Repair shops and small makers of flywheels, brake discs, clutches and fans need a vertical single-plane balancing machine. Today they send rotors out, or fit them unbalanced. One operator lays the disc-shaped rotor on the machine, runs it, reads how many grams are wrong and at what angle, corrects it and runs it again. Rotor types change several times a day.

The machine stands in a dusty workshop at 5 to 40 °C, on a concrete floor that may be drilled. There is no compressed air. The buyer fences the place. The fence's gate has a switch and a 24 V lock, and must stay locked until the rotor stands. Stopping and isolating follow IEC 60204-1. Heavy loads are lifted by crane on two round bars of 50 mm. We expect to sell 60 machines a year.

| Need | Target or limit |
|---|---|
| Rotor mass | 5 to 35 kg |
| Rotor diameter | up to 700 mm |
| Rotor bores held | 70 to 180 mm |
| Speed, settable | 300 to 2200 r/min, the top for light rotors |
| Speed with 35 kg, 700 mm across | at least 800 r/min |
| Unbalance as delivered | up to 15 000 g·mm at 2200 r/min |
| Residual unbalance, proving rotor left clamped | 5 g·mm per kg |
| Output | 30 rotors an hour |
| Stop from any permitted run | within 30 s |
| Height to which a rotor is lifted | at most 1100 mm |
| Way in | door 1000 x 2000 mm |
| Total mass | at most 500 kg |
| Supply | 380 V, three phases, N and PE; at most 3 kW |
| Manufacturing cost | at most €9000 |

# The design

**1. What the rotor does to the machine**

At 2200 r/min, 15 000 g·mm pulls with 0.015 kg·m x (230 rad/s)² = 0.8 kN, turning with the rotor. I size for 20 000 g·mm at 2500 r/min: 0.020 x 262² = 1.4 kN. The largest rotor, if a plain disc, has an inertia of ½ x 35 x 0.35² = 2.1 kg·m². These two numbers settle the suspension and the drive.

**2. Measure force, not swing**

A soft suspension must resonate well below 300 r/min, and its reading changes with rotor mass. Each new type would need trial runs, which 30 rotors an hour don't allow. I choose a stiff suspension and a piezoelectric force sensor.

The spindle housing hangs on two upright spring-steel leaves, 220 high, 5.8 thick and 70 free. They give only across the belt. Each has 12EI/L³ = 12 x 206 000 x 3577 / 70³ = 26 N/µm, so the pair has 52. Leaves of 8 mm would have 2.6 times that and lead more force past the sensor.

A 25 mm steel yoke presses the sensor on the housing with 3 kN. Suppose the leaves acted only as a pivot at their mid-height, level 700. A 0.8 kN pull at level 1000 would then put 0.8 x 300 / 125.5 = 1.9 kN on the sensor at 825.5, so contact holds at the brief's limit. Stop screws, 0.09 mm away in front and 0.25 behind, protect leaves and sensor.

**3. Keep the motor out of the reading**

A motor on the spindle's axis would turn at rotor speed, and its own unbalance would look like the rotor's. I set it 380 mm to the side, shaft down, with a ribbed belt over pulleys of 100 and 112. Its unbalance then has another frequency, and the belt pulls at 90° to the sensor. Its case stands between levels 527 and 812 and adds no height under the spindle.

A 1.5 kW four-pole motor gives 10.2 N·m, or 11.4 at the spindle. The largest rotor reaches 800 r/min in 2.1 x 84 / 11.4 = 15 s. An inverter run from 280 to 2800 r/min at the motor gives 250 to 2500 at the spindle, and brakes into a resistor.

**4. A spindle that carries an overhung rotor**

Tapered bearings 32012 and 32011 stand back to back, 214 mm between their cups' backs. A ring ground for each unit sets their preload; the lock nut only clamps. Labyrinths with 0.3 mm gaps keep dust out without rubbing. The spindle is C45, turned and ground.

**5. Holding many bores without air**

An arbor for each bore centres better, but the shop would need dozens. A power chuck needs air or a hydraulic unit. A standard 200 mm scroll chuck with stepped jaws takes bores of 62 to 200 and serves the cost aim. Its price is centring: 1 µm of shift reads as 1 g·mm per kg. Fixture error is cancelled by reversing the proving rotor.

**6. Stiff under the spindle, light elsewhere**

A plain iron plate of 1100 x 800 x 60 would weigh 380 kg alone. The base is instead a ribbed casting 150 high, with walls of 7.5 and a deck of 8. A hollow upright, 480 wide at its foot without the soles and 220 at the top, stands over four of the six feet. It is ductile iron, which is half as stiff again as grey iron; its walls are 7, its front wall 16. Holes of 60 through the base take the lifting bars.

The casing, 1.5 mm sheet under a 3 mm top, stands on the base and touches nothing suspended. The 140 mm spindle flange has 5 mm all round in the cover's hole.

**7. Electronics off the shaking bed**

One frame for everything would shake computer and screen, and make one heavy lift. A separate cabinet, 600 x 640 and 1665 high with its castors, carries screen, keyboard drawer and switchgear.

**8. Stopping, and the gate**

Stop button, emergency button, gate, overspeed or the lower door's switch makes the inverter brake; after 30 s its torque is safely off. The gate unlocks only when a two-channel speed monitor sees standstill and the torque is off. It stays locked without power.

**Making, at 60 a year**

- Base, upright, motor seat: full-mould castings, with no permanent pattern to pay for; relieved and milled. Bolts need flat soles and pads.
- Spindle housing: sand casting on one core, with draft; both bearing seats and the cheeks are cut in one set-up.
- Spindle, rings, pulleys, adapter: turned; fits are ground where bearings sit.
- Leaves: laser-cut from tempered plate, ground to thickness together.
- Yoke: steel plate, milled all round.
- Casing and cabinet: laser-cut, folded, welded and powder coated, except the bare stainless top cover, so no press tools. Bends have an inside radius of one sheet thickness.
- Bought: motor, inverter, belt, bearings, chuck, sensors, feet, castors, hinges, locks, slides, computer, monitor, safety relays, switchgear, fasteners.

**Assembly**

1. Fit feet, upright and motor seat to the base.
2. Build the spindle unit; measure end play, grind the setting ring, refit and tighten.
3. Clamp the rear leaf on its dowels, hang the housing on it, add the front leaf.
4. Fit yoke, stops, sensor, preload screw and speed pickups.
5. Fit motor and belt; tension.
6. Lower the casing's walls over it; equip the cabinet and wire both.
7. Fit top cover, dial, then chuck with adapter; close the panels.
8. Test earthing, anchor the bed, connect the gate, calibrate.

**Check against the brief**

| Target | Verdict |
|---|---|
| Mass 5 to 35 kg | 35 kg met, it carries 42: the 1.4 kN pull puts 1.4 x 408 / 214 = 2.7 kN on the upper bearing, rated at about 80; the reading with 5 kg is to be tested |
| Diameter 700 | met; the cabinet, the nearest thing that stands higher, is over 800 mm from the axis |
| Bores 70 to 180 | met; 62 to 200 |
| 300 to 2200 r/min | met; 250 to 2500 |
| 800 r/min, largest rotor | met by a plain disc; software allows 2000 kg·m²·r/min, so 930. Missed by a heavy-rimmed flywheel of over 2000 / 800 = 2.5 kg·m²; stronger braking, for a higher limit, is to be worked out |
| 15 000 g·mm | met; about 1.9 kN, or 2.2 with the bed's own sway, against 3 kN preload |
| Residual 5 g·mm/kg | to be tested |
| 30 rotors an hour | missed: two runs of the largest rotor take 2 x (15 + 30) = 90 s of its 120, too much with loading and correcting. The speed monitor must end the 30 s delay at standstill, with 30 s still the limit; the circuit is to be worked out, then the rate tested |
| Stop in 30 s | to be tested; estimated 27 s at worst by the stop or emergency button, longer if the isolator is turned off |
| Lifting height 1100 | met; 999 to pass over the jaws' tips |
| Door 1000 x 2000 | met; bed 834 deep over glands and screws, cabinet 600 wide and 1665 high |
| 500 kg | met at the specified 390 kg; the castings may bring it to about 440, to be weighed |
| Supply, 3 kW | met at the motor's rated torque, with 2.2 kW; short peaks while a rotor runs up are to be tested. At the drive's 17 N·m they would take 1.9 x 17 / 11.4 + 0.3 = 3.1 kW, so the inverter must limit its torque there |
| Gate locked until standstill | met, with a lock that needs current to open; it also waits until the torque is off |
| IEC 60204-1 | to be tested; stop and emergency button both stop in category 1 |
| Lifting bars of 50 mm | met; holes of 60 |
| Dust, 5 to 40 °C | to be tested |
| €9000 | not costed, parts and hours are still to be priced; standard chuck, full-mould castings and folded sheet serve it |

Trade-offs, and what they leave open:

- The overhung chuck lowers the bed's resonance to an estimated 110 Hz with a brake disc and 72 Hz with 42 kg, and only if anchored. One calibration holds to a third of that, 2200 and 1400 r/min. Faster runs need a trial mass.
- Re-clamping in a scroll chuck can shift a rotor by more than the 5 µm that the residual target allows. That target is for a rotor left clamped; the buyer must say what is allowed after re-clamping, and closer work needs an arbor.
- There is no rotor guard, so safety with fast rotors depends on the buyer's fence. Whether it stops a thrown rotor, with up to ½ x 0.8 x 262² = 27 kJ, is open: the buyer must be asked, and if it doesn't, the machine needs a guard. A bridging plug in the fence socket would let them run with no gate at all. The socket is delivered open, and nothing runs until the gate is connected; the buyer has yet to agree to keep such plugs out.
- The isolator, turned off, lets the rotor coast behind the locked gate, so it can't be the emergency switch, and its handle and plate are black. A red latching mushroom button of 40 on a yellow collar, to the right of the stop button, brakes as that does.
- The drawer must be unlocked before the upper door opens.

The model that follows doesn't yet have the shorter wait at the gate or the stronger braking. That holds up its release: without them the machine misses 30 rotors an hour, and 800 r/min with the heaviest-rimmed flywheels.

design.py (build123d, millimetres) builds the pieces and their assembly, and ends with product, the parts list, where each made piece names the folder of its shop programs. Its other words: bodies: what moves as one, the first standing still; joins: how the copies of a body hold; joints: a tree, each at 0 in the pose drawn; stops: copies that meet at the end of a range; loops: pins that close a linkage; couples: gears, screws, belts and cables; order: each copy with the way it comes from, and how far; show: about six seconds of the product at work; along: threaded on before the wire is fixed; carries: the load of its use; yearly: how many are made in a year; spec: the ratings, loads, sizes and flows of such a product; drives: what moves each axis; tools: tool points with their payload; unit: two parts of one bought reducer or screw; harnesses: wires and cables with their ends, holds and runs, cut to length. Part 1 of 7:

FILE: design.py
"""Vertical single-plane balancing machine for rotors to 42 kg: spindle bed and computer cabinet."""
from functools import cache
from itertools import pairwise
from math import asin, atan2, cos, degrees, radians, sin, tan

from build123d import *


X, Y, Z = Vector(1, 0, 0), Vector(0, 1, 0), Vector(0, 0, 1)
CUT = Mode.SUBTRACT
BOTH = (-1, 1)
PITCH = {3: 0.5, 4: 0.7, 5: 0.8, 6: 1, 8: 1.25, 10: 1.5, 12: 1.75, 16: 2}  # ISO 261 coarse
CLEAR = {3: 3.4, 4: 4.5, 5: 5.5, 6: 6.6, 8: 9, 10: 11, 12: 13.5}  # ISO 273 medium
FLATS = {4: 7, 5: 8, 6: 10, 8: 13, 10: 16, 12: 18, 16: 24, 30: 46}  # ISO 272
WASHERS = {6: (6.4, 12, 1.6), 8: (8.4, 16, 1.6), 10: (10.5, 20, 2)}  # ISO 7089: bore, outside, thickness
SINK = {4: 9}  # countersink for ISO 10642
CLINCH_HOLE = {4: 5.4, 5: 6.4, 6: 8.7}
STANDOFF_D, STANDOFF_H = 4.2, 12
STUD_FLANGE = 0.8  # ISO 13918
SERRATED_T = 1.4  # DIN 6798 A, M6, drawn tight
LUG_TONGUE, LUG_L, LUG_BARREL = 1, 15, 5.6  # DIN 46234
CLAMP_BORES, CLAMP_T, CLAMP_TAB, CLAMP_STUD = {"Loom clamp": 14, "Conduit clamp": 19, "Screen clamp": 10}, 2, 10, 5  # DIN 3016-1
POINT = 0.3  # height of a 118 degree drill point, in diameters
SHEET = 1.5
DRAFT = 1.5  # degrees, on a sand casting


def grid(us, vs):
    return [(u, v) for u in us for v in vs]


def corners(width, height, at=(0, 0)):
    return grid((at[0] - width / 2, at[0] + width / 2), (at[1] - height / 2, at[1] + height / 2))


def bolt_circle(d, count, start=0):
    return [(d / 2 * cos(radians(start + 360 * k / count)), d / 2 * sin(radians(start + 360 * k / count))) for k in range(count)]


# ---- Bed: x and y from the spindle axis, levels (_Z) from the floor
BED_L, BED_W = 1100, 800
BED_RIGHT = 405
BED_LEFT, BED_X = BED_RIGHT - BED_L, BED_RIGHT - BED_L / 2
BASE_Z = 50  # height of the levelling feet
BASE_H = 150
DECK_Z = BASE_Z + BASE_H
BASE_WALL, BASE_DECK, BASE_RIB, RIB_H = 7.5, 8, 7.5, 108
PAD_H, PAD_T, PAD_MARGIN, BASE_RIM = 4, 22, 5, 38  # machined pads: rise, thickness at the bolts, margin, width of the rim
CROSS_RIBS = (-280, -90)  # under motor seat and upright
DECK_WINDOWS, DECK_WINDOW_W, DECK_WINDOW_R = [(-635, -495), (-465, -305), (-255, -115)], 270, 30  # from x to x
DECK_LEDGE = 20  # round the opening under the upright
GUARD_X, GUARD_L, GUARD_W, GUARD_T, GUARD_SCREWS = -375, 540, 316, 1, corners(460, 298)  # over the windows
LIFT_D, LIFT_H, LIFT_XS = 60, 70, (BED_LEFT + 200, BED_RIGHT - 200)
LIFT_SLEEVE = 45
POCKET_Y, POCKET_W, POCKET_SILL, POCKET_HEAD = 295, 110, 35, 112
POCKET_DEPTH, POCKET_FLOORS = 95, (14, 32)  # the thick floors carry the upright's heel
LONG_RIB = POCKET_Y - POCKET_W / 2 - BASE_RIB / 2  # in line with the pockets' walls
END_FEET = corners(BED_L - 110, 2 * POCKET_Y - 30, (BED_X, 0))
MIDDLE_FEET = grid(CROSS_RIBS[1:], (-LONG_RIB, LONG_RIB))  # under the upright's toe
FEET = END_FEET + MIDDLE_FEET
FOOT_THREAD, FOOT_PITCH, FOOT_NECK, FOOT_TOP = 30, 1.5, 26, BASE_Z + POCKET_SILL - 3
FOOT_BOSS, FOOT_BOSS_H, FOOT_TAP = 50, 56, 38

COVER_T = 3
TOP_Z = DECK_Z + 660
WALL_H = TOP_Z - COVER_T - DECK_Z
WALL_FLANGE, WALL_RETURN = 35, 20
SCREW_INSET = 20
LONG_TOP_SCREWS = (SCREW_INSET - BED_L / 2, -BED_L / 6, BED_L / 6, BED_L / 2 - SCREW_INSET)
END_TOP_SCREWS = (-130, 130)
LONG_FOOT_SCREWS, END_FOOT_SCREWS = (-400, 0, 420), (-130, 130)
COVER_HOLE, COVER_SCREW_HOLE, INDEX_L = 150, 5, 20
JOIST_XS, JOIST_H, JOIST_FLANGE = (-515, -180, 315), 60, 25  # bearers under the cover, clear of motor, grease catcher and upright
PANEL_W, PANEL_H, PANEL_T, PANEL_R = 450, 400, 2, 15
PANEL_X, PANEL_Z = 65, 525
PANEL_SCREWS = [p for p in grid((-210, 0, 210), (-185, 0, 185)) if p != (0, 0)]
PANEL_LAP = 30
HATCH_W, HATCH_H, HATCH_X, HATCH_Z = 420, 400, -410, 610  # behind the motor
HATCH_SCREWS = [p for p in grid((-195, 0, 195), (-185, 0, 185)) if p != (0, 0)]
HATCH_VENT, HATCH_VENT_Z = (90, 6), 125
BED_GLANDS, BED_GLAND_Z = [(-640, 20), (-505, 12), (-460, 12), (-595, 12), (-550, 12)], 270  # x and thread: motor, pickup, sensor, earth, speed sensor

# ---- Dial, adapter, chuck, rotor
DIAL_D, DIAL_T, DIAL_Z = 400, 5, TOP_Z + 5
TICK_W, TICK_DEPTH, TICK_RIM, TICK_LENGTHS = 0.4, 0.3, DIAL_D / 2 - 2, (6, 10, 14)  # every degree, fifth and tenth
DIAL_SCREWS = bolt_circle(120, 4)
NOSE_Z = DIAL_Z + 13
NOSE_D, RECESS_D, RECESS_DEPTH = 100, 70, 8
DIAL_EDGE = 0.5
SLIP = 0.02  # g6 on the adapter's spigots, and on the nose, which centres the dial
ADAPTER_T, ADAPTER_PILOT, ADAPTER_SINK = 12, 6, 6
CHUCK_D, CHUCK_H, CHUCK_BORE = 200, 75, 65
CHUCK_Z = NOSE_Z + ADAPTER_T
CHUCK_TURN = -87  # direction of the first jaw
CHUCK_SPIGOT, CHUCK_SPIGOT_H = 165, 4  # plain-back chuck 200, GB/T 4346
CHUCK_SCREWS = bolt_circle(180, 3, CHUCK_TURN)
NOSE_SCREWS = bolt_circle(46, 3, CHUCK_TURN + 60)  # reached through the bore, between the jaws
JAW_TURNS = [CHUCK_TURN + 120 * k for k in range(3)]
PINION_TURNS, PINION_H, PINION_D, PINION_SQUARE = [a + 60 for a in JAW_TURNS], 28, 24, 12
JAW_W, JAW_SLOT, JAW_TIP = 22, 28, 17
JAW_STEPS = [(101, 10), (74, 22), (46, 34)]  # outer radius, height over the chuck's face
JAW_GROOVES, JAW_GROOVE = (4, 8), 0.8  # grip grooves under the edges of the upper steps, and their depth
SCROLL_LEAD, SCROLL_RATIO, JAW_TRAVEL = 9, 8, (-15, 25.5)  # it grips shafts of 4 to 85 and bores of 62 to 200
ROTOR_D, ROTOR_Z = 250, CHUCK_Z + CHUCK_H + JAW_STEPS[1][1]

# ---- Spindle unit
FLANGE_D, FLANGE_T = 140, 15
HOUSING_D, HOUSING_H, HOUSING_BORE = 116, 290, 83
HOUSING_TOP = DIAL_Z - FLANGE_T - 7
HOUSING_Z = HOUSING_TOP - HOUSING_H
UPPER_BEARING, LOWER_BEARING, BEARING_T = (60, 95), (55, 90), 23  # ISO 355, 32012 and 32011
CUP_T, ROLLERS, ROLLER_D, ROLLER_L, ROLLER_TAPER = 17.5, 24, 7.4, 15.5, 1.5
UPPER_MOUTH, LOWER_MOUTH, MOUTH_H = 100, 95, 10  # bores in the housing's ends, which labyrinths close without rubbing
GAP, END_GAP = 0.3, 1  # of the labyrinths, across and along the axis
GAP_GROOVES, GAP_GROOVE = (4, 7), 1.5  # their grease grooves: places from the housing's ends, width and depth
ABUTMENT_D, FLINGER_D = 70, 112  # shoulder and spacer behind the cones; the step that roofs the upper gap
SEAT_OVER, LOWER_SEAT_OVER = 0.02, 0.01  # m5 under the upper cone and M7 in the housing; k5 under the lower cone, which the nut draws on
UNDERCUT_W, UNDERCUT, GROOVE_R = 3, 0.3, 1  # run-out for the grinding wheel, after DIN 509 E
THREAD_RELIEF, ROOT_R = 1.15, 0.5  # DIN 76 for a pitch of 1.5; radius in the other inside corners of a shaft
NOSE_TAP, END_TAP = 19, 26  # depths of thread
UPPER_CUP_Z, LOWER_CUP_Z = HOUSING_TOP - 37, HOUSING_Z + 39  # the housing's shoulders
NIPPLE_ZS, NIPPLE_X = (LOWER_CUP_Z + 12, UPPER_CUP_Z - 12), -4 - HOUSING_D / 2  # grease enters at the rollers' small ends
NIPPLE_DIPS, NIPPLE_ELBOW, NIPPLE_BOSS = (0, 25), 8.5, 21  # the angled nipples point at the service panel, the upper one downward
RELIEF_ZS, GREASE_BORE = (HOUSING_Z + MOUTH_H + 4, HOUSING_TOP - MOUTH_H - 5), 2.5  # and leaves beyond their large ends
CATCHER_D, CATCHER_L, CATCHER_THREAD, CATCHER_PITCH = 32, 53, 8, 1  # into catchers of 30 ml, which are emptied at each greasing of 12 ml
BAFFLE_D, BAFFLE_Z, BAFFLE_H, BAFFLE_RIM, BAFFLE_WALL = 86, UPPER_CUP_Z - 24, 20, 8, 2  # keeps the upper bearing's grease up
WAIST_D, RING_OVER = UPPER_BEARING[0] - 0.5, 0.06  # r6 on baffle and labyrinth ring
# The bearings' preload is set by the ring between the lower cone and the spindle's shoulder. The unit is first put together with a trial ring 0.2 longer;
# the ring is then ground to that length less the measured end play and 0.010, within 0.003. The pair so bears 1.5 kN (1 to 2). The nut, at 150 N m, only clamps
SETTING_D, SETTING_H, SETTING_EDGE, RING_PLAY = 63, 10, 0.8, 0.1  # the chamfers clear the undercut's corner
SETTING_Z = LOWER_CUP_Z + SETTING_H
SPACER_H = 22
SPACER_Z = LOWER_CUP_Z - BEARING_T - SPACER_H
NUT_THREAD, NUT_T, TAB_T, TAB_W = 50, 11, 1.25, 6  # ISO 2982, KM10 and MB10
NUT_Z = SPACER_Z - TAB_T - NUT_T
TAB_SLOT, TAB_DEPTH = 25, 3

# ---- Drive
SHOULDER_Z = SPACER_Z - 20  # both pulleys and the motor's flange seat here
STUB_L, KEY_L = 50, 40
SPINDLE_STUB, MOTOR_STUB = 42, 24
KEYS = {SPINDLE_STUB: (12, 8, 5), MOTOR_STUB: (8, 7, 4)}  # ISO 773: width, height, depth in the shaft
KEY_IN_HUB, KEY_EDGE = 3.3, 0.4
SPINDLE_GROOVES = {  # radius of the floor, level of the upper flank, width, corner radius
    "stub undercut": (SPINDLE_STUB / 2 - UNDERCUT, SHOULDER_Z, UNDERCUT_W, GROOVE_R),
    "thread relief": (NUT_THREAD / 2 - THREAD_RELIEF, SPACER_Z + 3, 4, GROOVE_R),
    "ring undercut": (LOWER_BEARING[0] / 2 - UNDERCUT, SETTING_Z, UNDERCUT_W, GROOVE_R),
    "bearing undercut": (UPPER_BEARING[0] / 2 - UNDERCUT, UPPER_CUP_Z + BEARING_T, UNDERCUT_W, GROOVE_R),
}
SPINDLE_PULLEY, MOTOR_PULLEY, PULLEY_H, RIM_H = 112, 100, 52, 32
PULLEY_Z, BORE_EDGE = SHOULDER_Z - PULLEY_H, 1  # the chamfer clears the undercut at the shoulder
RIBS, RIB_PITCH, GROOVE_DEPTH, GROOVE_ANGLE = 8, 2.34, 2.05, 40  # ISO 9982, section PJ
TRIM_HOLES, TRIM_TAP = bolt_circle(84, 8, 22.5), 14  # under the spindle's pulley, for the set screws that balance the empty spindle
END_WASHER_T = 6
LOCK_WASHERS = {8: (14.8, 2), 12: (21.1, 2.5)}  # DIN 127 B: outside and thickness
DISC_D, DISC_T, DISC_BORE, DISC_Z = 150, 2, 60, SHOULDER_Z - 6  # reference disc
DISC_SCREWS, DISC_TAP = bolt_circle(76, 3, 60), 10
NOTCH_W, NOTCH_DEPTH, POISE_D, POISE_Y = 4, 12, 10.5, 38  # its notch, and the hole opposite that balances it
TRACK_D, TRACK_HOLES, TRACK_HOLE = 106, 8, 14  # its holes for the speed sensor, of whose two spots one always has metal under it
MOTOR_X = -380  # centres of an 8PJ1092 belt
MOTOR_FLANGE, MOTOR_FLANGE_T, MOTOR_SPIGOT, MOTOR_SCREWS = 200, 10, 130, bolt_circle(165, 4, 45)  # IEC 90 B5
SLIDE_L, SLIDE_W, SLIDE_T, TAKE_UP = 220, 270, 15, 12
SLIDE_Z, SLIDE_SCREWS = SHOULDER_Z - SLIDE_T, corners(140, 236)
SEAT_L, SEAT_H, SEAT_WALL, SEAT_FOOT, SEAT_RAIL = 200, SLIDE_Z - DECK_Z, 8, 16, 18  # motor seat
LUG_X, LUG_T, DRAW_TAP = -145, 15, 32
SEAT_SOLE, SEAT_BOLT_Y, SEAT_NECK = (170, 225), 205, 88  # y of its soles' edges, their bolts and its rails
SEAT_SCREWS = corners(140, 2 * SEAT_BOLT_Y)
MOTOR_BOX, MOTOR_BOX_Z, MOTOR_BOX_YS, MOTOR_ENTRY = 100, 125, (90, 137), 114  # terminal box: size, height, floor and rim, y of its gland
MOTOR_LID_SCREWS, MOTOR_LID_T = corners(86, 86), 3
MOTOR_STUDS = {name: (22, 108, MOTOR_BOX_Z + z) for name, z in (("U", 27), ("V", 9), ("W", -9), ("PE", -27))}
MOTOR_EARTH, BASE_EARTHS, WALL_EARTH = (-20, MOTOR_ENTRY, MOTOR_BOX_Z - MOTOR_BOX / 2 - 10), [(-560, 200), (-590, 200), (-620, 200)], (-420, 330)
SPOT_FACE = (25, 1)  # width and depth of the seats under their screws

# ---- Suspension. Anchored to a firm floor, the bed sways at about 110 Hz with a brake disc and 72 Hz with 42 kg. One calibration holds up to a third of that:
# 2200 and 1400 r/min; a light rotor that runs faster is calibrated by a trial mass. The sensor takes two thirds of the force at the chuck, 1 kN at most.
# Setting: run the front stop up to the unloaded housing and lock it. Turn the preload screw 30 degrees past contact and lock it: a gauge on the chuck
# shows 0.08, the sensor bears 3 kN, and the stop opens by 0.09, to close again at 14 kN. Run the rear stop up, take it back one flat and lock it.
CHEEK_Y, CHEEK_T = 75, 20  # faces that carry the leaves
LEAF_TAP, NIPPLE_TAP, GREASE_WAY, BOSS_STOCK = 21, 9, 26, 2.5  # depths of the housing's threads and grease holes, and the cut on their bosses
LEAF_T, LEAF_H, LEAF_FREE, LEAF_Z = 5.8, 220, 70, 700  # ground from 6; 52 N/um the pair
BAR_W, BAR_T = 50, 12
LEAF_SPAN, LEAF_ROWS = LEAF_FREE + BAR_W, (-84, -28, 28, 84)
LEAF_DOWELS, LEAF_DOWEL_L = (-56, 56), 20  # at both ends of the rear leaf, which so places the housing
YOKE_Z, YOKE_T, YOKE_TAP = LEAF_Z + LEAF_H / 2 + 3, 25, 10
YOKE_IN, YOKE_OUT, YOKE_TIP = 98, 150, -20  # faces and ends of its prongs
YOKE_ROWS, YOKE_HEEL, YOKE_W = (LEAF_SPAN, 225), 245, 170
YOKE_SCREWS, YOKE_DOWELS = grid(YOKE_ROWS[:1], (-30, 30)) + grid(YOKE_ROWS[1:], (-55, 55)), grid(YOKE_ROWS, [0])
DOWEL_D, DOWEL_OVER, DOWEL_L = 10, 0.01, 40  # m6, pressed into reamed holes
DOWEL_EYE, DOWEL_FLOAT = DOWEL_D + 0.03, 4  # the other piece slips over a pair with a hole and a slot, which is this much longer
YOKE_DOWEL_L, DOWEL_SEAT, DOWEL_VENT = 28, 15, 6
UPRIGHT_H = YOKE_Z - DECK_Z
UPRIGHT_TOE, UPRIGHT_HEEL, UPRIGHT_SPREAD = -90, 350, 2 * LONG_RIB + BASE_RIB  # its corners stand over four of the feet
UPRIGHT_FACE, UPRIGHT_BACK, UPRIGHT_W = LEAF_SPAN - BAR_W / 2, 300, 220  # at its top
UPRIGHT_KNEE, UPRIGHT_WALL, UPRIGHT_FOOT, UPRIGHT_ROOF = 255, 7, 18, 20
WING_T, BREAST_T, BULKHEAD_T, ROOF_T, ROOF_RIB = 14, 16, 10, 10, 26  # the roof has its full thickness under the yoke's screws only
HAUNCH_H, HAUNCH_W = 90, 25  # they lead the cheeks into the front wall
UPRIGHT_SOLE, UPRIGHT_BOLT_Y, SOLE_L, SOLE_PITCH = (226, 276), 258, 100, 64
SOLE_XS = (UPRIGHT_TOE + SOLE_L / 2, UPRIGHT_HEEL - SOLE_L / 2)
UPRIGHT_SCREWS = grid([x + s * SOLE_PITCH / 2 for x in SOLE_XS for s in BOTH], (-UPRIGHT_BOLT_Y, UPRIGHT_BOLT_Y))
UPRIGHT_DOWELS = grid(SOLE_XS[:1], (-UPRIGHT_BOLT_Y, UPRIGHT_BOLT_Y))
CHEEK_RISE, CHEEK_ROOM = 3, 8  # the cheeks stand in recesses, with room for the cutter
RECESS_SILL, BULKHEAD_HOLE = LEAF_Z - DECK_Z - LEAF_H / 2 - CHEEK_ROOM, 50
CALF = Plane((UPRIGHT_HEEL, 0, 0), x_dir=Y, z_dir=(UPRIGHT_H, 0, UPRIGHT_HEEL - UPRIGHT_BACK))  # the upright's back, from its lower edge
CORE_WINDOW, CORE_WINDOW_R, CORE_LAP = [(150, 40), (70, 330)], 30, 20  # half the opening there, and the lap of its cover
CORE_SCREWS = [(s * u, v) for u, v in ((120, 30), (50, 340)) for s in BOTH]
SENSOR_Z, SENSOR_D, SENSOR_L = YOKE_Z + YOKE_T / 2, 21, 18
SENSOR_CAP, SENSOR_CROWN = 12, 100  # width and radius of its domed cap, which bears anywhere on the screw's flat tip
SENSOR_PILOT, SENSOR_PILOT_L = 6, 3  # with the screw backed off, a hand through the service panel slides the sensor out to the left
SENSOR_OUTLET, SENSOR_BOOT = 9, 18  # place and reach of its socket
PRELOAD_D, PRELOAD_PITCH, PRELOAD_L = 16, 1.5, 72
PRELOAD_TIP, PRELOAD_NECK, PRELOAD_HEAD, PRELOAD_FLATS = 5, 4, 12, 19  # the tip is hardened and ground
PRELOAD_ROOT = PRELOAD_D / 2 - THREAD_RELIEF
STOP_X, STOP_GAPS, STOP_L = 34, (0.09, 0.25), 90  # near the prongs' roots, which give less than the sensor's seat; front and rear gap
PICKUP_Y, PICKUP_Z, PICKUP_SCREWS = -103, DISC_Z + DISC_T / 2, (-7, 7)  # back of the fork
BRACKET_T, BRACKET_H, BRACKET_SCREWS, BRACKET_TAP = 4, 30, (-64, -46), 12
BRACKET_X = UPRIGHT_FACE - CHEEK_RISE
SPEED_W, SPEED_H, SPEED_RS, SPEED_TURN = 40, 18, (45, 77), -120  # speed sensor: width, height, radii of its faces, direction from the axis
SPEED_Z, SPEED_SCREWS, SPEED_TAP = DISC_Z + DISC_T + 1.5, grid([69], (-13, 13)), 10  # it hangs at half its reach over the disc
SPEED_FIXINGS = [Vector(*p, SPEED_Z + SPEED_H + BRACKET_T).rotate(Axis.Z, SPEED_TURN) for p in SPEED_SCREWS]
ARM_XS, ARM_Y = (-57, -15), -45  # edges of the bracket's arm, which carries it
TONGUE_W, TONGUE_TIE = 10, 30  # width of the waisted tongue to which its lead is tied, and the tie's drop from the disc
TONGUE_X = ARM_XS[0] + TONGUE_W / 2

# ---- Cabinet: x from its middle, y from the face of its doors, z from its underside
CASTOR_H, CAB_TURN = 65, 21
CABINET = Location((-1018, -468, CASTOR_H), (0, 0, CAB_TURN))
CAB_W, CAB_D, CAB_H = 600, 640, 1600
CAB_FRONT, CAB_BACK = 40, CAB_D - SHEET  # faces of the welded body
CAB_IN = CAB_W / 2 - SHEET
JAMB_X = 255  # half the opening
FLOOR_T, SILL_H, GLAND_SILL_H, SHELF_LIP = 2.5, 30, 110, 22
DOOR_W, DOOR_T, DOOR_GAP = 480, 35, 4
LOWER_H, DRAWER_H = 866, 134
DRAWER_Z = LOWER_H + DOOR_GAP
UPPER_Z = DRAWER_Z + DRAWER_H + DOOR_GAP
UPPER_H = CAB_H - UPPER_Z
SHELF_ZS = (LOWER_H, UPPER_Z + SHELF_LIP)
SIGNAL_RISER, POWER_RISER, CONTROL_RISER, KEYBOARD_RISER = (-268, 600), (268, 508), (202, 522), (-170, 600)  # grommets in the shelves
GROMMETS, GROMMET_HOLE = ([SIGNAL_RISER, POWER_RISER, CONTROL_RISER], [SIGNAL_RISER, POWER_RISER, CONTROL_RISER, KEYBOARD_RISER]), 40
DOOR_LIP, FOAM_H, FOAM_T = 13, 10, 7  # the lips along a door's top and bottom squeeze the foam to 5
FOAM_ZS = (DOOR_LIP - FOAM_H, LOWER_H - DOOR_LIP, UPPER_Z + DOOR_LIP - FOAM_H, CAB_H - DOOR_LIP)
TRIM_W, TRIM_FLAT, TRIM_BEVEL, TRIM_PROUD = (CAB_W - DOOR_W) / 2, 16, 26, 1
TRIM_LINE = [(0, DOOR_T), (0, -TRIM_PROUD), (TRIM_FLAT, -TRIM_PROUD), (TRIM_W, TRIM_BEVEL), (TRIM_W, DOOR_T)]
TRIM_SLOPE = degrees(atan2(TRIM_BEVEL + TRIM_PROUD, TRIM_W - TRIM_FLAT))
TRIM_SCREW_Y = 22
TRIM_SCREWS = {LOWER_H: (-380, -130, 130, 380), DRAWER_H: (-38, 38), UPPER_H: (-260, 0, 260)}  # from mid-height
HINGE_X, HINGE_Y, HINGE_ZS = 292, 30, (150, 716, 1100, 1508)
HINGE_SCREWS = [(-13, -15), (-13, 15)]
DOOR_SWING = 90
STAY_DROP, STAY_W, STAY_T, STAY_SLOT = SHELF_LIP + 3, 22, 2.5, 8.3  # a slotted stay under each door's top ends its swing
STAY_ZS = (LOWER_H - STAY_DROP, CAB_H - STAY_DROP)
STAY_BRACKET, STAY_PIN_Y = (280, 30, STAY_DROP - 4), 18  # width, foot and height of its brackets
STAY_PIN, STAY_PIN_L = 8, 3  # DIN 923, M6
STAY_EYE, STAY_GUIDE = Vector(30, SHEET + STAY_PIN_Y), Vector(0, CAB_FRONT + SHEET + STAY_PIN_Y)  # pins on door and body
STAY_SHUT = STAY_GUIDE - STAY_EYE
STAY_OPEN = STAY_GUIDE - (HINGE_X, HINGE_Y) - (STAY_EYE - (HINGE_X, HINGE_Y)).rotate(Axis.Z, DOOR_SWING)
WINDOW_W, WINDOW_H, WINDOW_Z = 440, 262, 1350
MONITOR_W, MONITOR_H, MONITOR_T, VESA = 462, 284, 36, corners(100, 100)  # VESA 100
STRAP_W, STRAP_STUDS = 130, corners(100, 330)
WING_X, WING_Z, WING_ROOT, WING_TIP = 145, 1290, 164, 50  # the strap's wing, on which the two arches land
STRAP_CLAMPS = [(118, WING_Z), (71, WING_Z), (-40, 1240)]  # studs for the clamps of the loom and the conduit
CONTROL_Z, CONTROL_PITCH = 1068, 70
ISOLATOR_X, KNOB_X, BUTTON_XS = -2 * CONTROL_PITCH, 0, (-CONTROL_PITCH, CONTROL_PITCH, 2 * CONTROL_PITCH, 3 * CONTROL_PITCH)  # computer, start, stop, emergency
BUTTON_HOLE, BUTTON_NOTCH = 22.5, (3.2, 24.1)  # IEC 60947-5-1
ISOLATOR_W, ISOLATOR_SCREWS, PADLOCK_SLOTS = 64, corners(48, 48), (90, 210, 330)
ISOLATOR_BODY, ISOLATOR_L = 50, 58
ISOLATOR_R, ISOLATOR_DECKS, ISOLATOR_PITCH = 27, 32, 11  # its terminals: radius, depth of their middle, pitch
BLOCK_H, BLOCK_ENTRY, BLOCK_PITCH = 40, 34, 12  # contact blocks: height, depth and pitch of the terminals
POT_LUGS, POT_LUG_PITCH = (18, -14), 6  # tips of the potentiometer's lugs
DOOR_LOCKS, DRAWER_LOCK_Z, LOCK_D = [(-224, 1090), (-224, 1518)], 980, 19
CAM_Y, CAM_T, LATCH_CAM_T = 20, 2, 4
CATCH_Y = CAB_FRONT + SHEET + 0.1  # where cams pass behind the jamb; the foam takes up the sheets' scatter
LATCH_X, LATCH_Z, LATCH_W, LATCH_H, LATCH_SHAFT = -200, 437, 34, 141, 53
LATCH_CUP, LATCH_SCREWS = (26, 130, 16), (-45, 25)
PULL_Z, PULL_W, PULL_H, PULL_CUP = 914, 92, 40, (85, 34)
DRAWER_OUT = 180
DRAWER_TRAVEL = 320
TRAY_X, TRAY_Z, TRAY_H, TRAY_FRONT, TRAY_BACK = DOOR_W / 2 - SHEET, DRAWER_Z + 8, 70, 8, 470
TRAY_OUTLET, LOOP_Y = 0, TRAY_BACK - DRAWER_TRAVEL / 2  # the leads roll in a loop between tray and shelf
KEYBOARD_AT, KEYBOARD_D, MOUSE_AT, MOUSE_L = (-42, 108), 135, (188, 108), 110
WRENCH_AT, WRENCH_D, WRENCH_L = (170, 285), 20, 400  # the chuck's key, whose bar turns beyond the bed's front edge
RUNNER_Y, RUNNER_Z, RUNNER_L, RUNNER_T = 50, 916, 450, 12.7
RUNNER_SCREWS, TRAY_SCREWS = (50, 230, 420), (35, 110, 380)  # along the slide
CARRIER_X = TRAY_X + RUNNER_T
CASTORS, CASTOR_SCREWS = grid((-255, 255), (80, 578)), corners(48, 48)
WHEEL_D, CASTOR_TRAIL, CASTOR_PLATE, CASTOR_TURN = 50, 20, 2.5, 95
PEDAL_PIVOT, PEDAL_SHOE, PEDAL_L, PEDAL_SWING, BRAKED = (-26, -10), (-13.5, -6.5), 42, 13.5, (2, 4)  # the rear castors lock
REAR_W, REAR_Z, REAR_H = 580, 100, 1490
REAR_SCREW_X, REAR_SCREW_ZS = 275, (130, 480, 800, 1200, 1560)
FAN_Z, FAN_W, FAN_T, FAN_SCREWS, VENT_ZS = 180, 120, 38, corners(105, 105), (810, 1100, 1480)
CAB_GLANDS, CAB_GLAND_Z = [(200, 20), (140, 20), (-40, 12), (10, 12), (-85, 12)], 60  # motor, mains, bed's earth, second mains earth, speed sensor
SILL_SOCKETS = {"Pickup": (-130, 16, 14, 12), "Sensor": (-180, 12.7, 14, 24), "Fence": (85, 16, 14, 12)}  # x, thread, length outside and inside
PLUG_DEPTH, PLUG_PINS = 9, bolt_circle(5, 4, 45)  # M12, IEC 61076-2-101
INSERT_R, CODING_FLAT, CODING_KEY = 4, 2.8, 1.4  # its insert, and the flats and key of the B coding
SWITCH_X, SWITCH_Z, SWITCH_SCREWS = -170, 21, (-20, 20)  # door switch
EARTH_STUDS = [(200, 200), (200, 1130)]  # on the doors
BODY_STUDS = [(190, 170), (-60, 470), (-110, 420)]  # on the floor: for the straps of lower door, earth bar and rear panel
REAR_STUD = (-85, FAN_Z)

# ---- Electrics; places on the mounting plate are from its middle
PLATE_W, PLATE_H, PLATE_T, PLATE_Y, PLATE_Z = 490, 620, 2.5, 540, 470  # the air leaves over its top edge
PLATE_SCREW_X, BEARER_ZS = 235, (-150, 250)
PLATE_SCREWS = grid((-PLATE_SCREW_X, PLATE_SCREW_X), BEARER_ZS)
EAR_T = 2  # mounting ears of the bought units
INVERTER_AT, INVERTER, INVERTER_SCREWS = (100, 212), (100, 160, 140), corners(80, 176)  # with 100 free above and below
FILTER_AT, FILTER, FILTER_SCREWS = (-20, 205), (55, 140, 70), [(0, -80), (0, 80)]
RESISTOR_AT, RESISTOR, RESISTOR_SCREWS = (-150, 200), (60, 184, 30), [(0, -100), (0, 100)]
EARTH_BAR_AT, EARTH_BAR, EARTH_BAR_SCREWS = (-110, -267), (200, 12, 14), [(-109, 0), (109, 0)]
EARTH_WAYS = ["supply", "filter", "inverter", "outlets", "door", "fan", "mains", "body", "bed", "second mains"]  # from the left
RAILS = [(400, (-25, -95)), (180, (98, -285))]  # length and place; EN 60715, 35 x 7.5
RAIL_W, RAIL_H, RAIL_END = 35, 7.5, 8
RAIL_GEAR = {  # x on the upper rail; width, height, shoulder, depth; poles and their pitch
    "Main breaker": (120, 54, 81, 44, 68, 3, 18),
    "Control breaker": (60, 36, 81, 44, 68, 2, 18),
    "Contactor": (0, 45, 77, 60, 86, 4, 10),
    "Run relay": (-60, 27, 78, 32, 65, 4, 6.5),
    "Speed monitor": (-85.5, 22.5, 90, 70, 114, 4, 5),
    "Safety relay": (-120, 45, 90, 70, 114, 6, 7),
    "Power supply": (-180, 40, 90, 40, 96, 4, 7.5),
}
TERMINAL_W, TERMINAL, FUSE_TERMINAL, END_STOP = 6.2, (43, 28, 40), (43, 28, 62), (8, 43, 20, 34)
TERMINAL_GROUPS = {"mains": "L1 L2 L3 N PE", "fan": "L N PE", "door": "OUT BACK", "fence": "OUT BACK FREE MINUS",
                   "motion": "PLUS MINUS A B", "board": "PLUS MINUS IN ON"}  # from the right
TERMINAL_XS = {pole: 152 - k * TERMINAL_W for k, pole in enumerate((name, pin) for name, pins in TERMINAL_GROUPS.items() for pin in pins.split())}
TERMINAL_KINDS = {pole: {"N": "Neutral terminal", "PE": "Earth terminal", "FREE": "Fuse terminal"}.get(pole[1], "Terminal") for pole in TERMINAL_XS}
END_STOPS = [(0, 151.1), (0, -204.1), (1, max(TERMINAL_XS.values()) + 7.2), (1, min(TERMINAL_XS.values()) - 7.2)]
ENTRY_H = 28  # wires run and enter at this height over the plate
PORTS = {  # terminals of the units on the plate: x from the unit's middle, height over the plate, end (1 is the upper), pins, pitch
    "Inverter": {"supply": (0, 50, 1, "R S T PE", 9), "motor": (20, 105, -1, "U V W PE", 9), "brake": (-20, ENTRY_H, -1, "P PB", 9),
                 "run": (0, ENTRY_H, -1, "FWD COM", 5), "speed": (20, ENTRY_H, -1, "10V AI GND", 5), "torque off": (40, ENTRY_H, -1, "STO1 STO2 SC", 5),
                 "earth": (-40, ENTRY_H, -1, "PE", 9)},
    "Line filter": {"line": (0, ENTRY_H, -1, "L1 L2 L3 PE", 10), "load": (0, 50, 1, "PE L3 L2 L1", 10)},
    "Braking resistor": {"resistor": (10, 20, -1, "1 2", 8), "cut-out": (-10, 20, -1, "1 2", 5)},
}
SCREEN_AT, SCREEN_W, SCREEN_FOOT, SCREEN_SCREWS = (152, 65), 40, 24, [(15, -10), (15, 10)]  # the bracket that earths the motor cable's screen
SCREEN_H = PORTS["Inverter"]["motor"][1] - CLAMP_BORES["Screen clamp"] / 2 - CLAMP_T
SCREEN_STUD = INVERTER_AT[0] + PORTS["Inverter"]["motor"][0] + CLAMP_BORES["Screen clamp"] / 2 + CLAMP_TAB - SCREEN_AT[0]
DUCT_L, DUCT_W, DUCT_H, DUCT_SCREWS = 400, 40, 50, [(-170, 0), (170, 0)]
DUCT_SLOT, DUCT_PITCH = 10, 20
DUCT_YS, RISER_X, RISER_Y = (10, -200), CONTROL_RISER[0], -35
DUCTS = [*[Location((RISER_X - 22 - DUCT_L / 2, y, 0)) for y in DUCT_YS], Location((RISER_X, RISER_Y, 0), (0, 0, 90))]
COMPUTER_AT, COMPUTER, COMPUTER_SCREWS = (40, 320), (260, 300, 150), corners(286, 240)
MOUTHS = {"USB-A": (12.5, 5.1, 12), "HDMI": (14, 4.6, 9), "C13": (24.5, 16.5, 17), "pluggable 3.81 2": (8, 6, 6)}  # USB 2.0, HDMI type A, IEC 60320
COMPUTER_PORTS = {"board": ("USB-A", -105, 25), "keyboard": ("USB-A", -80, 75), "mouse": ("USB-A", -80, 95), "mains": ("C13", -20, 115),
                  "video": ("HDMI", 60, 80), "button": ("pluggable 3.81 2", 100, 50)}  # x and height on its back
MONITOR_PORTS, MONITOR_PORT_AT = {"video": ("HDMI", -100), "mains": ("C13", -145)}, (-100, -25)  # under its back box
OUTLETS_AT, OUTLETS, OUTLET_SCREWS, OUTLET_XS = (95, 590), (120, 40, 40), [(-70, 12), (70, -12)], (-30, 20)
ARCH_X, ARCHES = 204, [(175, 1235), (255, 1300)]  # studs of the clamps from which loom and conduit arch to the door
ARCH_ROOT, ARCH_TIP, ARCH_FOOT = 100, 30, 40  # their brackets
BOX_AT, BOX_W, BOX_L, BOX_H = (-190, 290), 130, 150, 45  # measuring box
BOX_SCREWS, LID_SCREWS, LID_SCREW_H = corners(60, 90), (-45, 45), 33
BOARD_W, BOARD_L, BOARD_T, BOARD_Y, BOARD_SCREWS = 110, 120, 1.6, 12, corners(100, 110)
BOARD_R, BOARD_HOLE = 2, 3.2
BOARD_SOCKETS = {"J1": -35, "J2": -13, "J3": 10, "J4": 32}  # x of sensor, pickup, control and USB
BOX_WINDOW = (-46, 46, 7, BOX_H - 12)  # for their plugs

# ---- Cable ties: the piece that carries each mount, its place there, the way it faces and the way its cables run
MOUNT_H, MOUNT_TAB, SADDLE_SCREW = 6, 2, 11.5
GLANDS = {12: (15, 22, 5), 20: (24, 28, 10)}  # flats, height, cable
FLANK = Plane((0, UPRIGHT_SPREAD / 2, 0), x_dir=-X, z_dir=(0, UPRIGHT_H, (UPRIGHT_SPREAD - UPRIGHT_W) / 2))  # the upright's rear slope, from its lower edge
INSTEP = Plane((UPRIGHT_TOE, 0, 0), x_dir=-Y, z_dir=(-UPRIGHT_KNEE, 0, UPRIGHT_FACE - UPRIGHT_TOE))  # and that of its toe
SLOPES = {"flank": (FLANK, [(-180, 565, -90), (-180, 420, -90), (-165, 280, -75), (-100, 160, -45), (15, 72, -30)]),
          "instep": (INSTEP, [(70, 235, -110), (-10, 135, -145), (-115, 75, -145)])}
SADDLES = {
    "prong": ("Sensor yoke-1", (6, 8 - YOKE_OUT, YOKE_T), Z, X),
    "yoke 1": ("Sensor yoke-1", (105, -105, YOKE_T), Z, X.rotate(Axis.Z, 40)),
    **{f"yoke {n}": ("Sensor yoke-1", (176, y, YOKE_T), Z, Y) for n, y in enumerate((-15, 65), 2)},
    **{f"{name} {n}": ("Upright-1", slope.from_local_coords((u, v, 0)), slope.z_dir, slope.x_dir * cos(radians(a)) + slope.y_dir * sin(radians(a)))
       for name, (slope, places) in SLOPES.items() for n, (u, v, a) in enumerate(places, 1)},
    **{f"deck {n}": ("Base-1", (x, 265, BASE_H - PAD_H), Z, -X) for n, x in enumerate((-130, -250, -360), 1)},
    **{name: ("Base-1", (x, y, BASE_H - PAD_H), Z, Y.rotate(Axis.Z, 40)) for name, x, y in (("deck 4", -478, 302), ("toe", -135, 195))},
}
LEFT_TIES = range(240, 941, 140)
FLOOR_TIE, FLOOR_PITCH = Vector(-120, 115, FLOOR_T), Vector(70, 110)
TIE_BASES = {
    **{f"left {n}": ("Left side-1", (-CAB_IN, SIGNAL_RISER[1], z), X, Z) for n, z in enumerate(LEFT_TIES, 1)},
    **{f"right {n}": ("Right side-1", (CAB_IN, POWER_RISER[1], z), -X, Z) for n, z in enumerate((780, 1060), 1)},
    "right 3": ("Right side-1", (CAB_IN, 410, 1140), -X, -Y),
    **{f"motor {n}": ("Right side-1", (CAB_IN, 435, z), -X, -Z) for n, z in enumerate((350, 200), 1)},
    **{f"floor {n}": ("Cabinet floor-1", FLOOR_TIE + (n - 1) * FLOOR_PITCH, Z, FLOOR_PITCH.normalized()) for n in (1, 2, 3, 4)},
    **{f"plate {n}": ("Mounting plate-1", (x, PLATE_Y + PLATE_T, 178), Y, -X) for n, x in enumerate((-70, -180), 1)},
    "plate top": ("Mounting plate-1", (RISER_X, PLATE_Y, 760), -Y, Z),
    "computer side": ("Upper shelf-1", (220, 330, SHELF_ZS[1]), Z, -Y),
    "fan tie": ("Rear panel-1", (145, CAB_BACK, 145), -Y, -X),
    "shelf": ("Upper shelf-1", (BOX_AT[0] + BOARD_SOCKETS["J2"], 485, SHELF_ZS[1]), Z, -Y),
    **{f"drawer {n}": ("Upper shelf-1", (x, y, SHELF_ZS[1] - SHEET), -Z, way) for n, (x, y, way) in enumerate(((TRAY_OUTLET, LOOP_Y, -Y), (-90, LOOP_Y, Y), (-135, 445, Y)), 1)},
    **{f"tray {n}": ("Drawer tray-1", (x, y - DRAWER_OUT, TRAY_Z + SHEET), Z, Y.rotate(Axis.Z, turn)) for n, (x, y, turn) in enumerate(((200, 290, 0), (100, 345, 90), (TRAY_OUTLET, 400, 0)), 1)},
    **{f"door {n}": ("Upper door-1", (x, SHEET, z), Y, -X) for n, (x, z) in enumerate(((45, 1145), (-20, 1145), (-160, 1135)), 1)},
    **{f"wall {n}": ("End wall-1", (SHEET, y, z), X, Z.rotate(Axis.X, 30)) for n, (y, z) in enumerate(((230, 210), (160, 330)), 1)},
}


# ---- Features
def plan(z=0):
    """Sketch plane for (x, y); it faces +z."""
    return Plane.XY.offset(z)


def front(y=0):
    """Sketch plane for (x, z); it faces -y."""
    return Plane.XZ.offset(-y)


def side(x=0):
    """Sketch plane for (y, z); it faces +x."""
    return Plane.YZ.offset(x)


def lift(points, z, at=(0, 0)):
    return [(x + at[0], y + at[1], z) for x, y in points]


def facing(points, way):
    """A place at each point, with its z along way."""
    return [Plane(p, z_dir=way).location for p in points]


def span(u0, u1, v0, v1, radius=0, mode=Mode.ADD):
    """A rectangle by its edges."""
    with Locations(((u0 + u1) / 2, (v0 + v1) / 2)):
        if radius:
            RectangleRounded(abs(u1 - u0), abs(v1 - v0), radius, mode=mode)
        else:
            Rectangle(abs(u1 - u0), abs(v1 - v0), mode=mode)


def pierce(points, d):
    """Round holes in a sketch."""
    with Locations(*points):
        Circle(d / 2, mode=CUT)


def symmetric(half):
    """An outline from its right half."""
    return [*half, *[(-u, v) for u, v in reversed(half)]]


def block(x0, x1, y0, y1, z0, z1, mode=Mode.ADD):
    with Locations(((x0 + x1) / 2, (y0 + y1) / 2, (z0 + z1) / 2)):
        Box(abs(x1 - x0), abs(y1 - y0), abs(z1 - z0), mode=mode)


def boss(points, way, d, length, mode=Mode.ADD):
    with Locations(*facing(points, way)):
        Cylinder(d / 2, length, align=(Align.CENTER, Align.CENTER, Align.MIN), mode=mode)


def drill(points, way, d, depth):
    boss(points, way, d, depth, CUT)


def turned(profile, mode=Mode.ADD):
    """Revolves an outline of (radius, z) about z."""
    with BuildSketch(Plane.XZ) as section:
        Polygon(*profile, align=None)
    return revolve(section.sketch, Axis.Z, mode=mode)


def tap(points, way, d, depth, pitch=None):
    """Blind tapped holes; the core drill goes three pitches further."""
    pitch = pitch or PITCH[d]
    core, end = (d - pitch) / 2, depth + 3 * pitch
    hole = turned([(0, 0), (d / 2, 0), (d / 2, depth), (core, depth), (core, end), (0, end + 2 * POINT * core)], Mode.PRIVATE)
    with Locations(*facing(points, way)):
        add(hole, mode=CUT)


def blind(points, way, d, depth):
    """Holes that end in the drill's cone."""
    hole = turned([(0, 0), (d / 2, 0), (d / 2, depth), (0, depth + POINT * d)], Mode.PRIVATE)
    with Locations(*facing(points, way)):
        add(hole, mode=CUT)


def dowel_eyes(first, second, mode=CUT):
    """In a sketch: a hole for one dowel, and for the other a slot in line with the two."""
    with Locations(first):
        Circle(DOWEL_EYE / 2, mode=mode)
    with Locations(second):
        SlotCenterToCenter(DOWEL_FLOAT, DOWEL_EYE, X.get_angle(Vector(second) - first), mode=mode)


def dowel_seats(points, way, thickness):
    """Reamed holes that end in the drill's cone, with a vent through the rest."""
    r, vent = DOWEL_D / 2, DOWEL_VENT / 2
    hole = turned([(0, 0), (r, 0), (r, DOWEL_SEAT), (vent, DOWEL_SEAT + 2 * POINT * (r - vent)), (vent, thickness), (0, thickness)], Mode.PRIVATE)
    with Locations(*facing(points, way)):
        add(hole, mode=CUT)


def leaf_dowel_seats(x, level):
    """Reamed seats in a rear cheek; their pilot holes go deeper and take the air."""
    points = [(x, CHEEK_Y, level + z) for z in LEAF_DOWELS]
    blind(points, -Y, DOWEL_VENT, CHEEK_T)
    drill(points, -Y, DOWEL_D, DOWEL_SEAT)


def hexagon(flats, z0, z1, mode=Mode.ADD):
    with BuildSketch(plan(z0)) as section:
        RegularPolygon(flats / 2, 6, major_radius=False)
    extrude(section.sketch, z1 - z0, mode=mode)


def inside(line, t):
    """The line that runs t to the left of another."""
    points = [Vector(p) for p in line]
    normals = [Z.cross(b - a).normalized() for a, b in zip(points, points[1:])]
    return [p + (m + n) * (t / (1 + m.dot(n))) for p, m, n in zip(points, [normals[0], *normals], [*normals, normals[-1]])]

def folded(plane, line, t=SHEET):
    """Section of a sheet that lies left of the line, bent at each corner with an inside radius of t."""
    right, left = [Vector(p) for p in line], inside(line, t)
    with BuildSketch(plane) as section:
        Polygon(*right, *reversed(left), align=None)
        for k in range(1, len(line) - 1):
            turns_left = (right[k] - right[k - 1]).cross(right[k + 1] - right[k]).Z > 0
            for corner, outer in ((left[k], not turns_left), (right[k], turns_left)):
                fillet(section.vertices().sort_by_distance(corner)[0], 2 * t if outer else t)
    return section.sketch


def shaft_slot(floor, z, length, width, depth):
    """An end-milled slot along the +x side of a shaft."""
    with BuildPart(mode=Mode.PRIVATE) as slot:
        with BuildSketch(side(floor)):
            with Locations((0, z)):
                SlotOverall(length, width, rotation=90)
        extrude(amount=depth)
        fillet(slot.faces().sort_by(Axis.X)[0].edges(), ROOT_R)
    add(slot.part, mode=CUT)


def keyseat(d, z):
    """Seat of a parallel key."""
    width, height, depth = KEYS[d]
    shaft_slot(d / 2 - depth, z, KEY_L, width, height)


def vees(radius, middle, depth):
    """The zigzag of a ribbed belt drive, upward."""
    mouth = RIB_PITCH / 2 - 0.17
    root = mouth - depth * tan(radians(GROOVE_ANGLE / 2))
    levels = [middle + (k - (RIBS - 1) / 2) * RIB_PITCH for k in range(RIBS)]
    return [p for z in levels for p in ((radius, z - mouth), (radius - depth, z - root), (radius - depth, z + root), (radius, z + mouth))]


def round_the_bed(along, across):
    """Screw places on the flanges of the two long and the two end walls."""
    x, y = BED_L / 2 - SCREW_INSET, BED_W / 2 - SCREW_INSET
    return grid([BED_X + u for u in along], (-y, y)) + grid((BED_X - x, BED_X + x), across)


def rail_screws(length):
    return [(s * (length / 2 - RAIL_END), 0) for s in BOTH]


def row(count, pitch):
    return [(k - (count - 1) / 2) * pitch for k in range(count)]


def mount(host, at, out, along):
    """The place of a tie mount: z out of the face, x along the cables."""
    return Plane(at, x_dir=along, z_dir=out).location


def saddle_holes(host, depth):
    """The M4 holes for the saddles on a piece: points, way, size, depth."""
    return [([Vector(at) + SADDLE_SCREW * along], -out, 4, depth) for name, at, out, along in SADDLES.values() if name == host]


COVER_SCREWS = round_the_bed(LONG_TOP_SCREWS, END_TOP_SCREWS)
WALL_SCREWS = round_the_bed(LONG_FOOT_SCREWS, END_FOOT_SCREWS)
GEAR_SCREWS = [p for at, screws in ((INVERTER_AT, INVERTER_SCREWS), (FILTER_AT, FILTER_SCREWS), (RESISTOR_AT, RESISTOR_SCREWS), (EARTH_BAR_AT, EARTH_BAR_SCREWS)) for p in lift(screws, EAR_T, at)]
GEAR_SCREWS += [p for length, at in RAILS for p in lift(rail_screws(length), 1, at)] + lift(SCREEN_SCREWS, PLATE_T, SCREEN_AT)
GEAR_SCREWS += [tuple((duct * Pos(p)).position) for duct in DUCTS for p in lift(DUCT_SCREWS, EAR_T)]
SHELF_SCREWS = [p[:2] for at, screws in ((COMPUTER_AT, COMPUTER_SCREWS), (BOX_AT, BOX_SCREWS), (OUTLETS_AT, OUTLET_SCREWS)) for p in lift(screws, 0, at)]


# ---- Bed castings
def make_base():
    half, field = BED_W / 2, BASE_H - PAD_H
    soles = [(MOTOR_X - SEAT_L / 2, MOTOR_X + SEAT_L / 2, *SEAT_SOLE), *[(x - SOLE_L / 2, x + SOLE_L / 2, *UPRIGHT_SOLE) for x in SOLE_XS]]
    pads = [(x0 - PAD_MARGIN, x1 + PAD_MARGIN, s * (y0 - PAD_MARGIN), s * (y1 + PAD_MARGIN)) for x0, x1, y0, y1 in soles for s in BOTH]
    strips = [(x0, x1 + BASE_RIB / 2, s * LONG_RIB, s * y) for (x0, x1, y0, y1), y in zip(soles, (SEAT_BOLT_Y - 18, UPRIGHT_SOLE[1], UPRIGHT_SOLE[1])) for s in BOTH]
    pockets = [(end, way, s * POCKET_Y, floor) for end, way, floor in zip((BED_LEFT, BED_RIGHT), (1, -1), POCKET_FLOORS) for s in BOTH]
    with BuildPart() as base:
        with BuildSketch():
            span(BED_LEFT, BED_RIGHT, -half, half, 4)
        extrude(amount=BASE_H)
        with BuildSketch(plan(field)):  # as-cast field between the machined rim and pads
            span(BED_LEFT + BASE_RIM, BED_RIGHT - BASE_RIM, BASE_RIM - half, half - BASE_RIM, 10)
            for pad in pads:
                span(*pad, 10, CUT)
        extrude(amount=PAD_H, mode=CUT)
        with BuildSketch() as skirt:  # open underside
            span(BED_LEFT + BASE_WALL, BED_RIGHT - BASE_WALL, BASE_WALL - half, half - BASE_WALL)
            for end, way, y, floor in pockets:
                span(end, end + way * (POCKET_DEPTH + BASE_RIB), y - POCKET_W / 2 - BASE_RIB, y + POCKET_W / 2 + BASE_RIB, mode=CUT)
            square = skirt.sketch_local
            fillet(skirt.vertices(), 6)
        extrude(amount=field - BASE_DECK - RIB_H, mode=CUT)
        for ceiling, solid in ((BASE_H - PAD_T, []), (field - BASE_DECK, strips)):
            with BuildSketch() as cells:  # between the ribs, and round the thick strips under the bolts
                add(square)
                for x in CROSS_RIBS:
                    span(x - BASE_RIB / 2, x + BASE_RIB / 2, -half, half, mode=CUT)
                for s in BOTH:
                    span(BED_LEFT, BED_RIGHT, s * LONG_RIB - BASE_RIB / 2, s * LONG_RIB + BASE_RIB / 2, mode=CUT)
                for strip in solid:
                    span(*strip, mode=CUT)
                fillet(cells.vertices(), 6)
            extrude(amount=ceiling, mode=CUT)
        with BuildSketch(plan(field)):  # air for the motor, and the opening that the upright covers
            for window in DECK_WINDOWS:
                span(*window, -DECK_WINDOW_W / 2, DECK_WINDOW_W / 2, DECK_WINDOW_R)
            span(UPRIGHT_TOE + DECK_LEDGE, UPRIGHT_HEEL - DECK_LEDGE, DECK_LEDGE - LONG_RIB, LONG_RIB - DECK_LEDGE, 2 * DECK_WINDOW_R)
        extrude(amount=-BASE_DECK, mode=CUT)
        for end, way, y, floor in pockets:  # levelling pockets
            with BuildSketch(side(end)):
                span(y - POCKET_W / 2, y + POCKET_W / 2, POCKET_SILL, POCKET_HEAD, 8)
            extrude(amount=way * BASE_WALL, mode=CUT)
            with BuildSketch(side(end + way * BASE_WALL)):
                span(y - POCKET_W / 2, y + POCKET_W / 2, POCKET_SILL, field - BASE_DECK, 8)
                span(y - POCKET_W / 2, y + POCKET_W / 2, -POCKET_SILL, POCKET_SILL - floor, 8)
            extrude(amount=way * (POCKET_DEPTH - BASE_WALL), mode=CUT)
        for strip in strips[-2:]:  # those of the heel run on into the pockets
            block(*strip, BASE_H - PAD_T, field - BASE_DECK)
        boss(lift(END_FEET, 0), Z, FOOT_BOSS, POCKET_SILL)
        drill(lift(END_FEET, 0), Z, FOOT_THREAD, POCKET_SILL)
        boss(lift(MIDDLE_FEET, 0), Z, FOOT_BOSS, FOOT_BOSS_H)
        tap(lift(MIDDLE_FEET, 0), Z, FOOT_THREAD, FOOT_TAP, FOOT_PITCH)
        for s in BOTH:
            boss([(x, s * half, LIFT_H) for x in LIFT_XS], -s * Y, LIFT_D + 2 * BASE_RIB, LIFT_SLEEVE)
        drill([(x, -half, LIFT_H) for x in LIFT_XS], Y, LIFT_D, BED_W)
        drill(lift(UPRIGHT_SCREWS, BASE_H) + lift(SEAT_SCREWS, BASE_H, (MOTOR_X, 0)), -Z, 12, PAD_T)
        drill(lift(UPRIGHT_DOWELS, BASE_H), -Z, DOWEL_D, PAD_T)
        drill(lift(WALL_SCREWS, BASE_H) + lift(GUARD_SCREWS, BASE_H, (GUARD_X, 0)), -Z, 6, PAD_H + BASE_DECK)
        boss(lift(BASE_EARTHS, field), Z, 22, PAD_H)  # bare pads for the earth screws
        drill(lift(BASE_EARTHS, BASE_H), -Z, 6, PAD_H + BASE_DECK)
        for hole in saddle_holes("Base-1", BASE_DECK):
            drill(*hole)
    return base.part


def upright_form(inset, radius):
    """A pyramid with a toe under the spindle and a recess for each leaf, this far inside the upright's skin."""
    along = [(UPRIGHT_HEEL, 0), (UPRIGHT_BACK, UPRIGHT_H), (UPRIGHT_FACE, UPRIGHT_H), (UPRIGHT_FACE, UPRIGHT_KNEE), (UPRIGHT_TOE, 0)]
    across = symmetric([(UPRIGHT_SPREAD / 2, 0), (UPRIGHT_W / 2, UPRIGHT_H)])
    with BuildPart() as form:
        with BuildSketch(front()) as profile:
            Polygon(*inside(along, inset), align=None)
            fillet(profile.vertices().sort_by_distance((UPRIGHT_FACE, UPRIGHT_KNEE, 0))[0], 60 + inset)
        extrude(amount=UPRIGHT_SPREAD, both=True)
        with BuildSketch(side()):
            Polygon(*inside(across, inset), align=None)
        extrude(amount=2 * UPRIGHT_HEEL, both=True, mode=Mode.INTERSECT)
        fillet([e for e in form.edges() if e.bounding_box().size.Z > UPRIGHT_WALL], radius)
        for s in BOTH:
            with BuildPart(mode=CUT) as recess:
                with BuildSketch(front(s * (CHEEK_Y - CHEEK_RISE - inset))):
                    span(0, UPRIGHT_FACE + BAR_W + CHEEK_ROOM + inset, RECESS_SILL - inset, 2 * UPRIGHT_H, 12 + inset)
                extrude(amount=-s * UPRIGHT_W)
                fillet(recess.faces().sort_by(Axis((0, 0, 0), s * Y))[0].edges(), CHEEK_RISE + inset)
    return form.part


def upright_hollow():
    """The room in the upright, less its roof, its bulkhead and what stiffens the cheeks."""
    wide, far, wall = UPRIGHT_SPREAD / 2, UPRIGHT_HEEL, UPRIGHT_FACE + UPRIGHT_WALL
    root, recess, under = RECESS_SILL - HAUNCH_H, wall + BAR_W + CHEEK_ROOM, RECESS_SILL - BULKHEAD_T
    with BuildPart() as hollow:
        add(upright_form(UPRIGHT_WALL, 4))
        with BuildSketch(front()):
            span(0, far, UPRIGHT_H - ROOF_T, UPRIGHT_H)
            for x in YOKE_ROWS:
                span(0 if x == LEAF_SPAN else x - ROOF_RIB / 2, x + ROOF_RIB / 2, UPRIGHT_H - UPRIGHT_ROOF, UPRIGHT_H)
            span(0, far, under, RECESS_SILL)
            Polygon((0, root - 10), (wall, root - 10), (UPRIGHT_FACE + BREAST_T, root + 20), (UPRIGHT_FACE + BREAST_T, UPRIGHT_H), (0, UPRIGHT_H), align=None)
        extrude(amount=wide, both=True, mode=CUT)
        for s in BOTH:
            with BuildSketch(front(s * (CHEEK_Y - CHEEK_T))):
                Polygon((wall, root), (recess, under - BULKHEAD_T), (recess, RECESS_SILL + CHEEK_ROOM), (wall, RECESS_SILL + CHEEK_ROOM), align=None)
            extrude(amount=-s * HAUNCH_W, mode=CUT)
        boss([((UPRIGHT_FACE + UPRIGHT_BACK) / 2, 0, under)], Z, BULKHEAD_HOLE, BULKHEAD_T)
    return hollow.part


def core_holes():
    """The M4 holes for the upright's cover: points, way, size, depth."""
    return [CALF.from_local_coords(p) for p in lift(CORE_SCREWS, 0)], -CALF.z_dir, 4, UPRIGHT_WALL
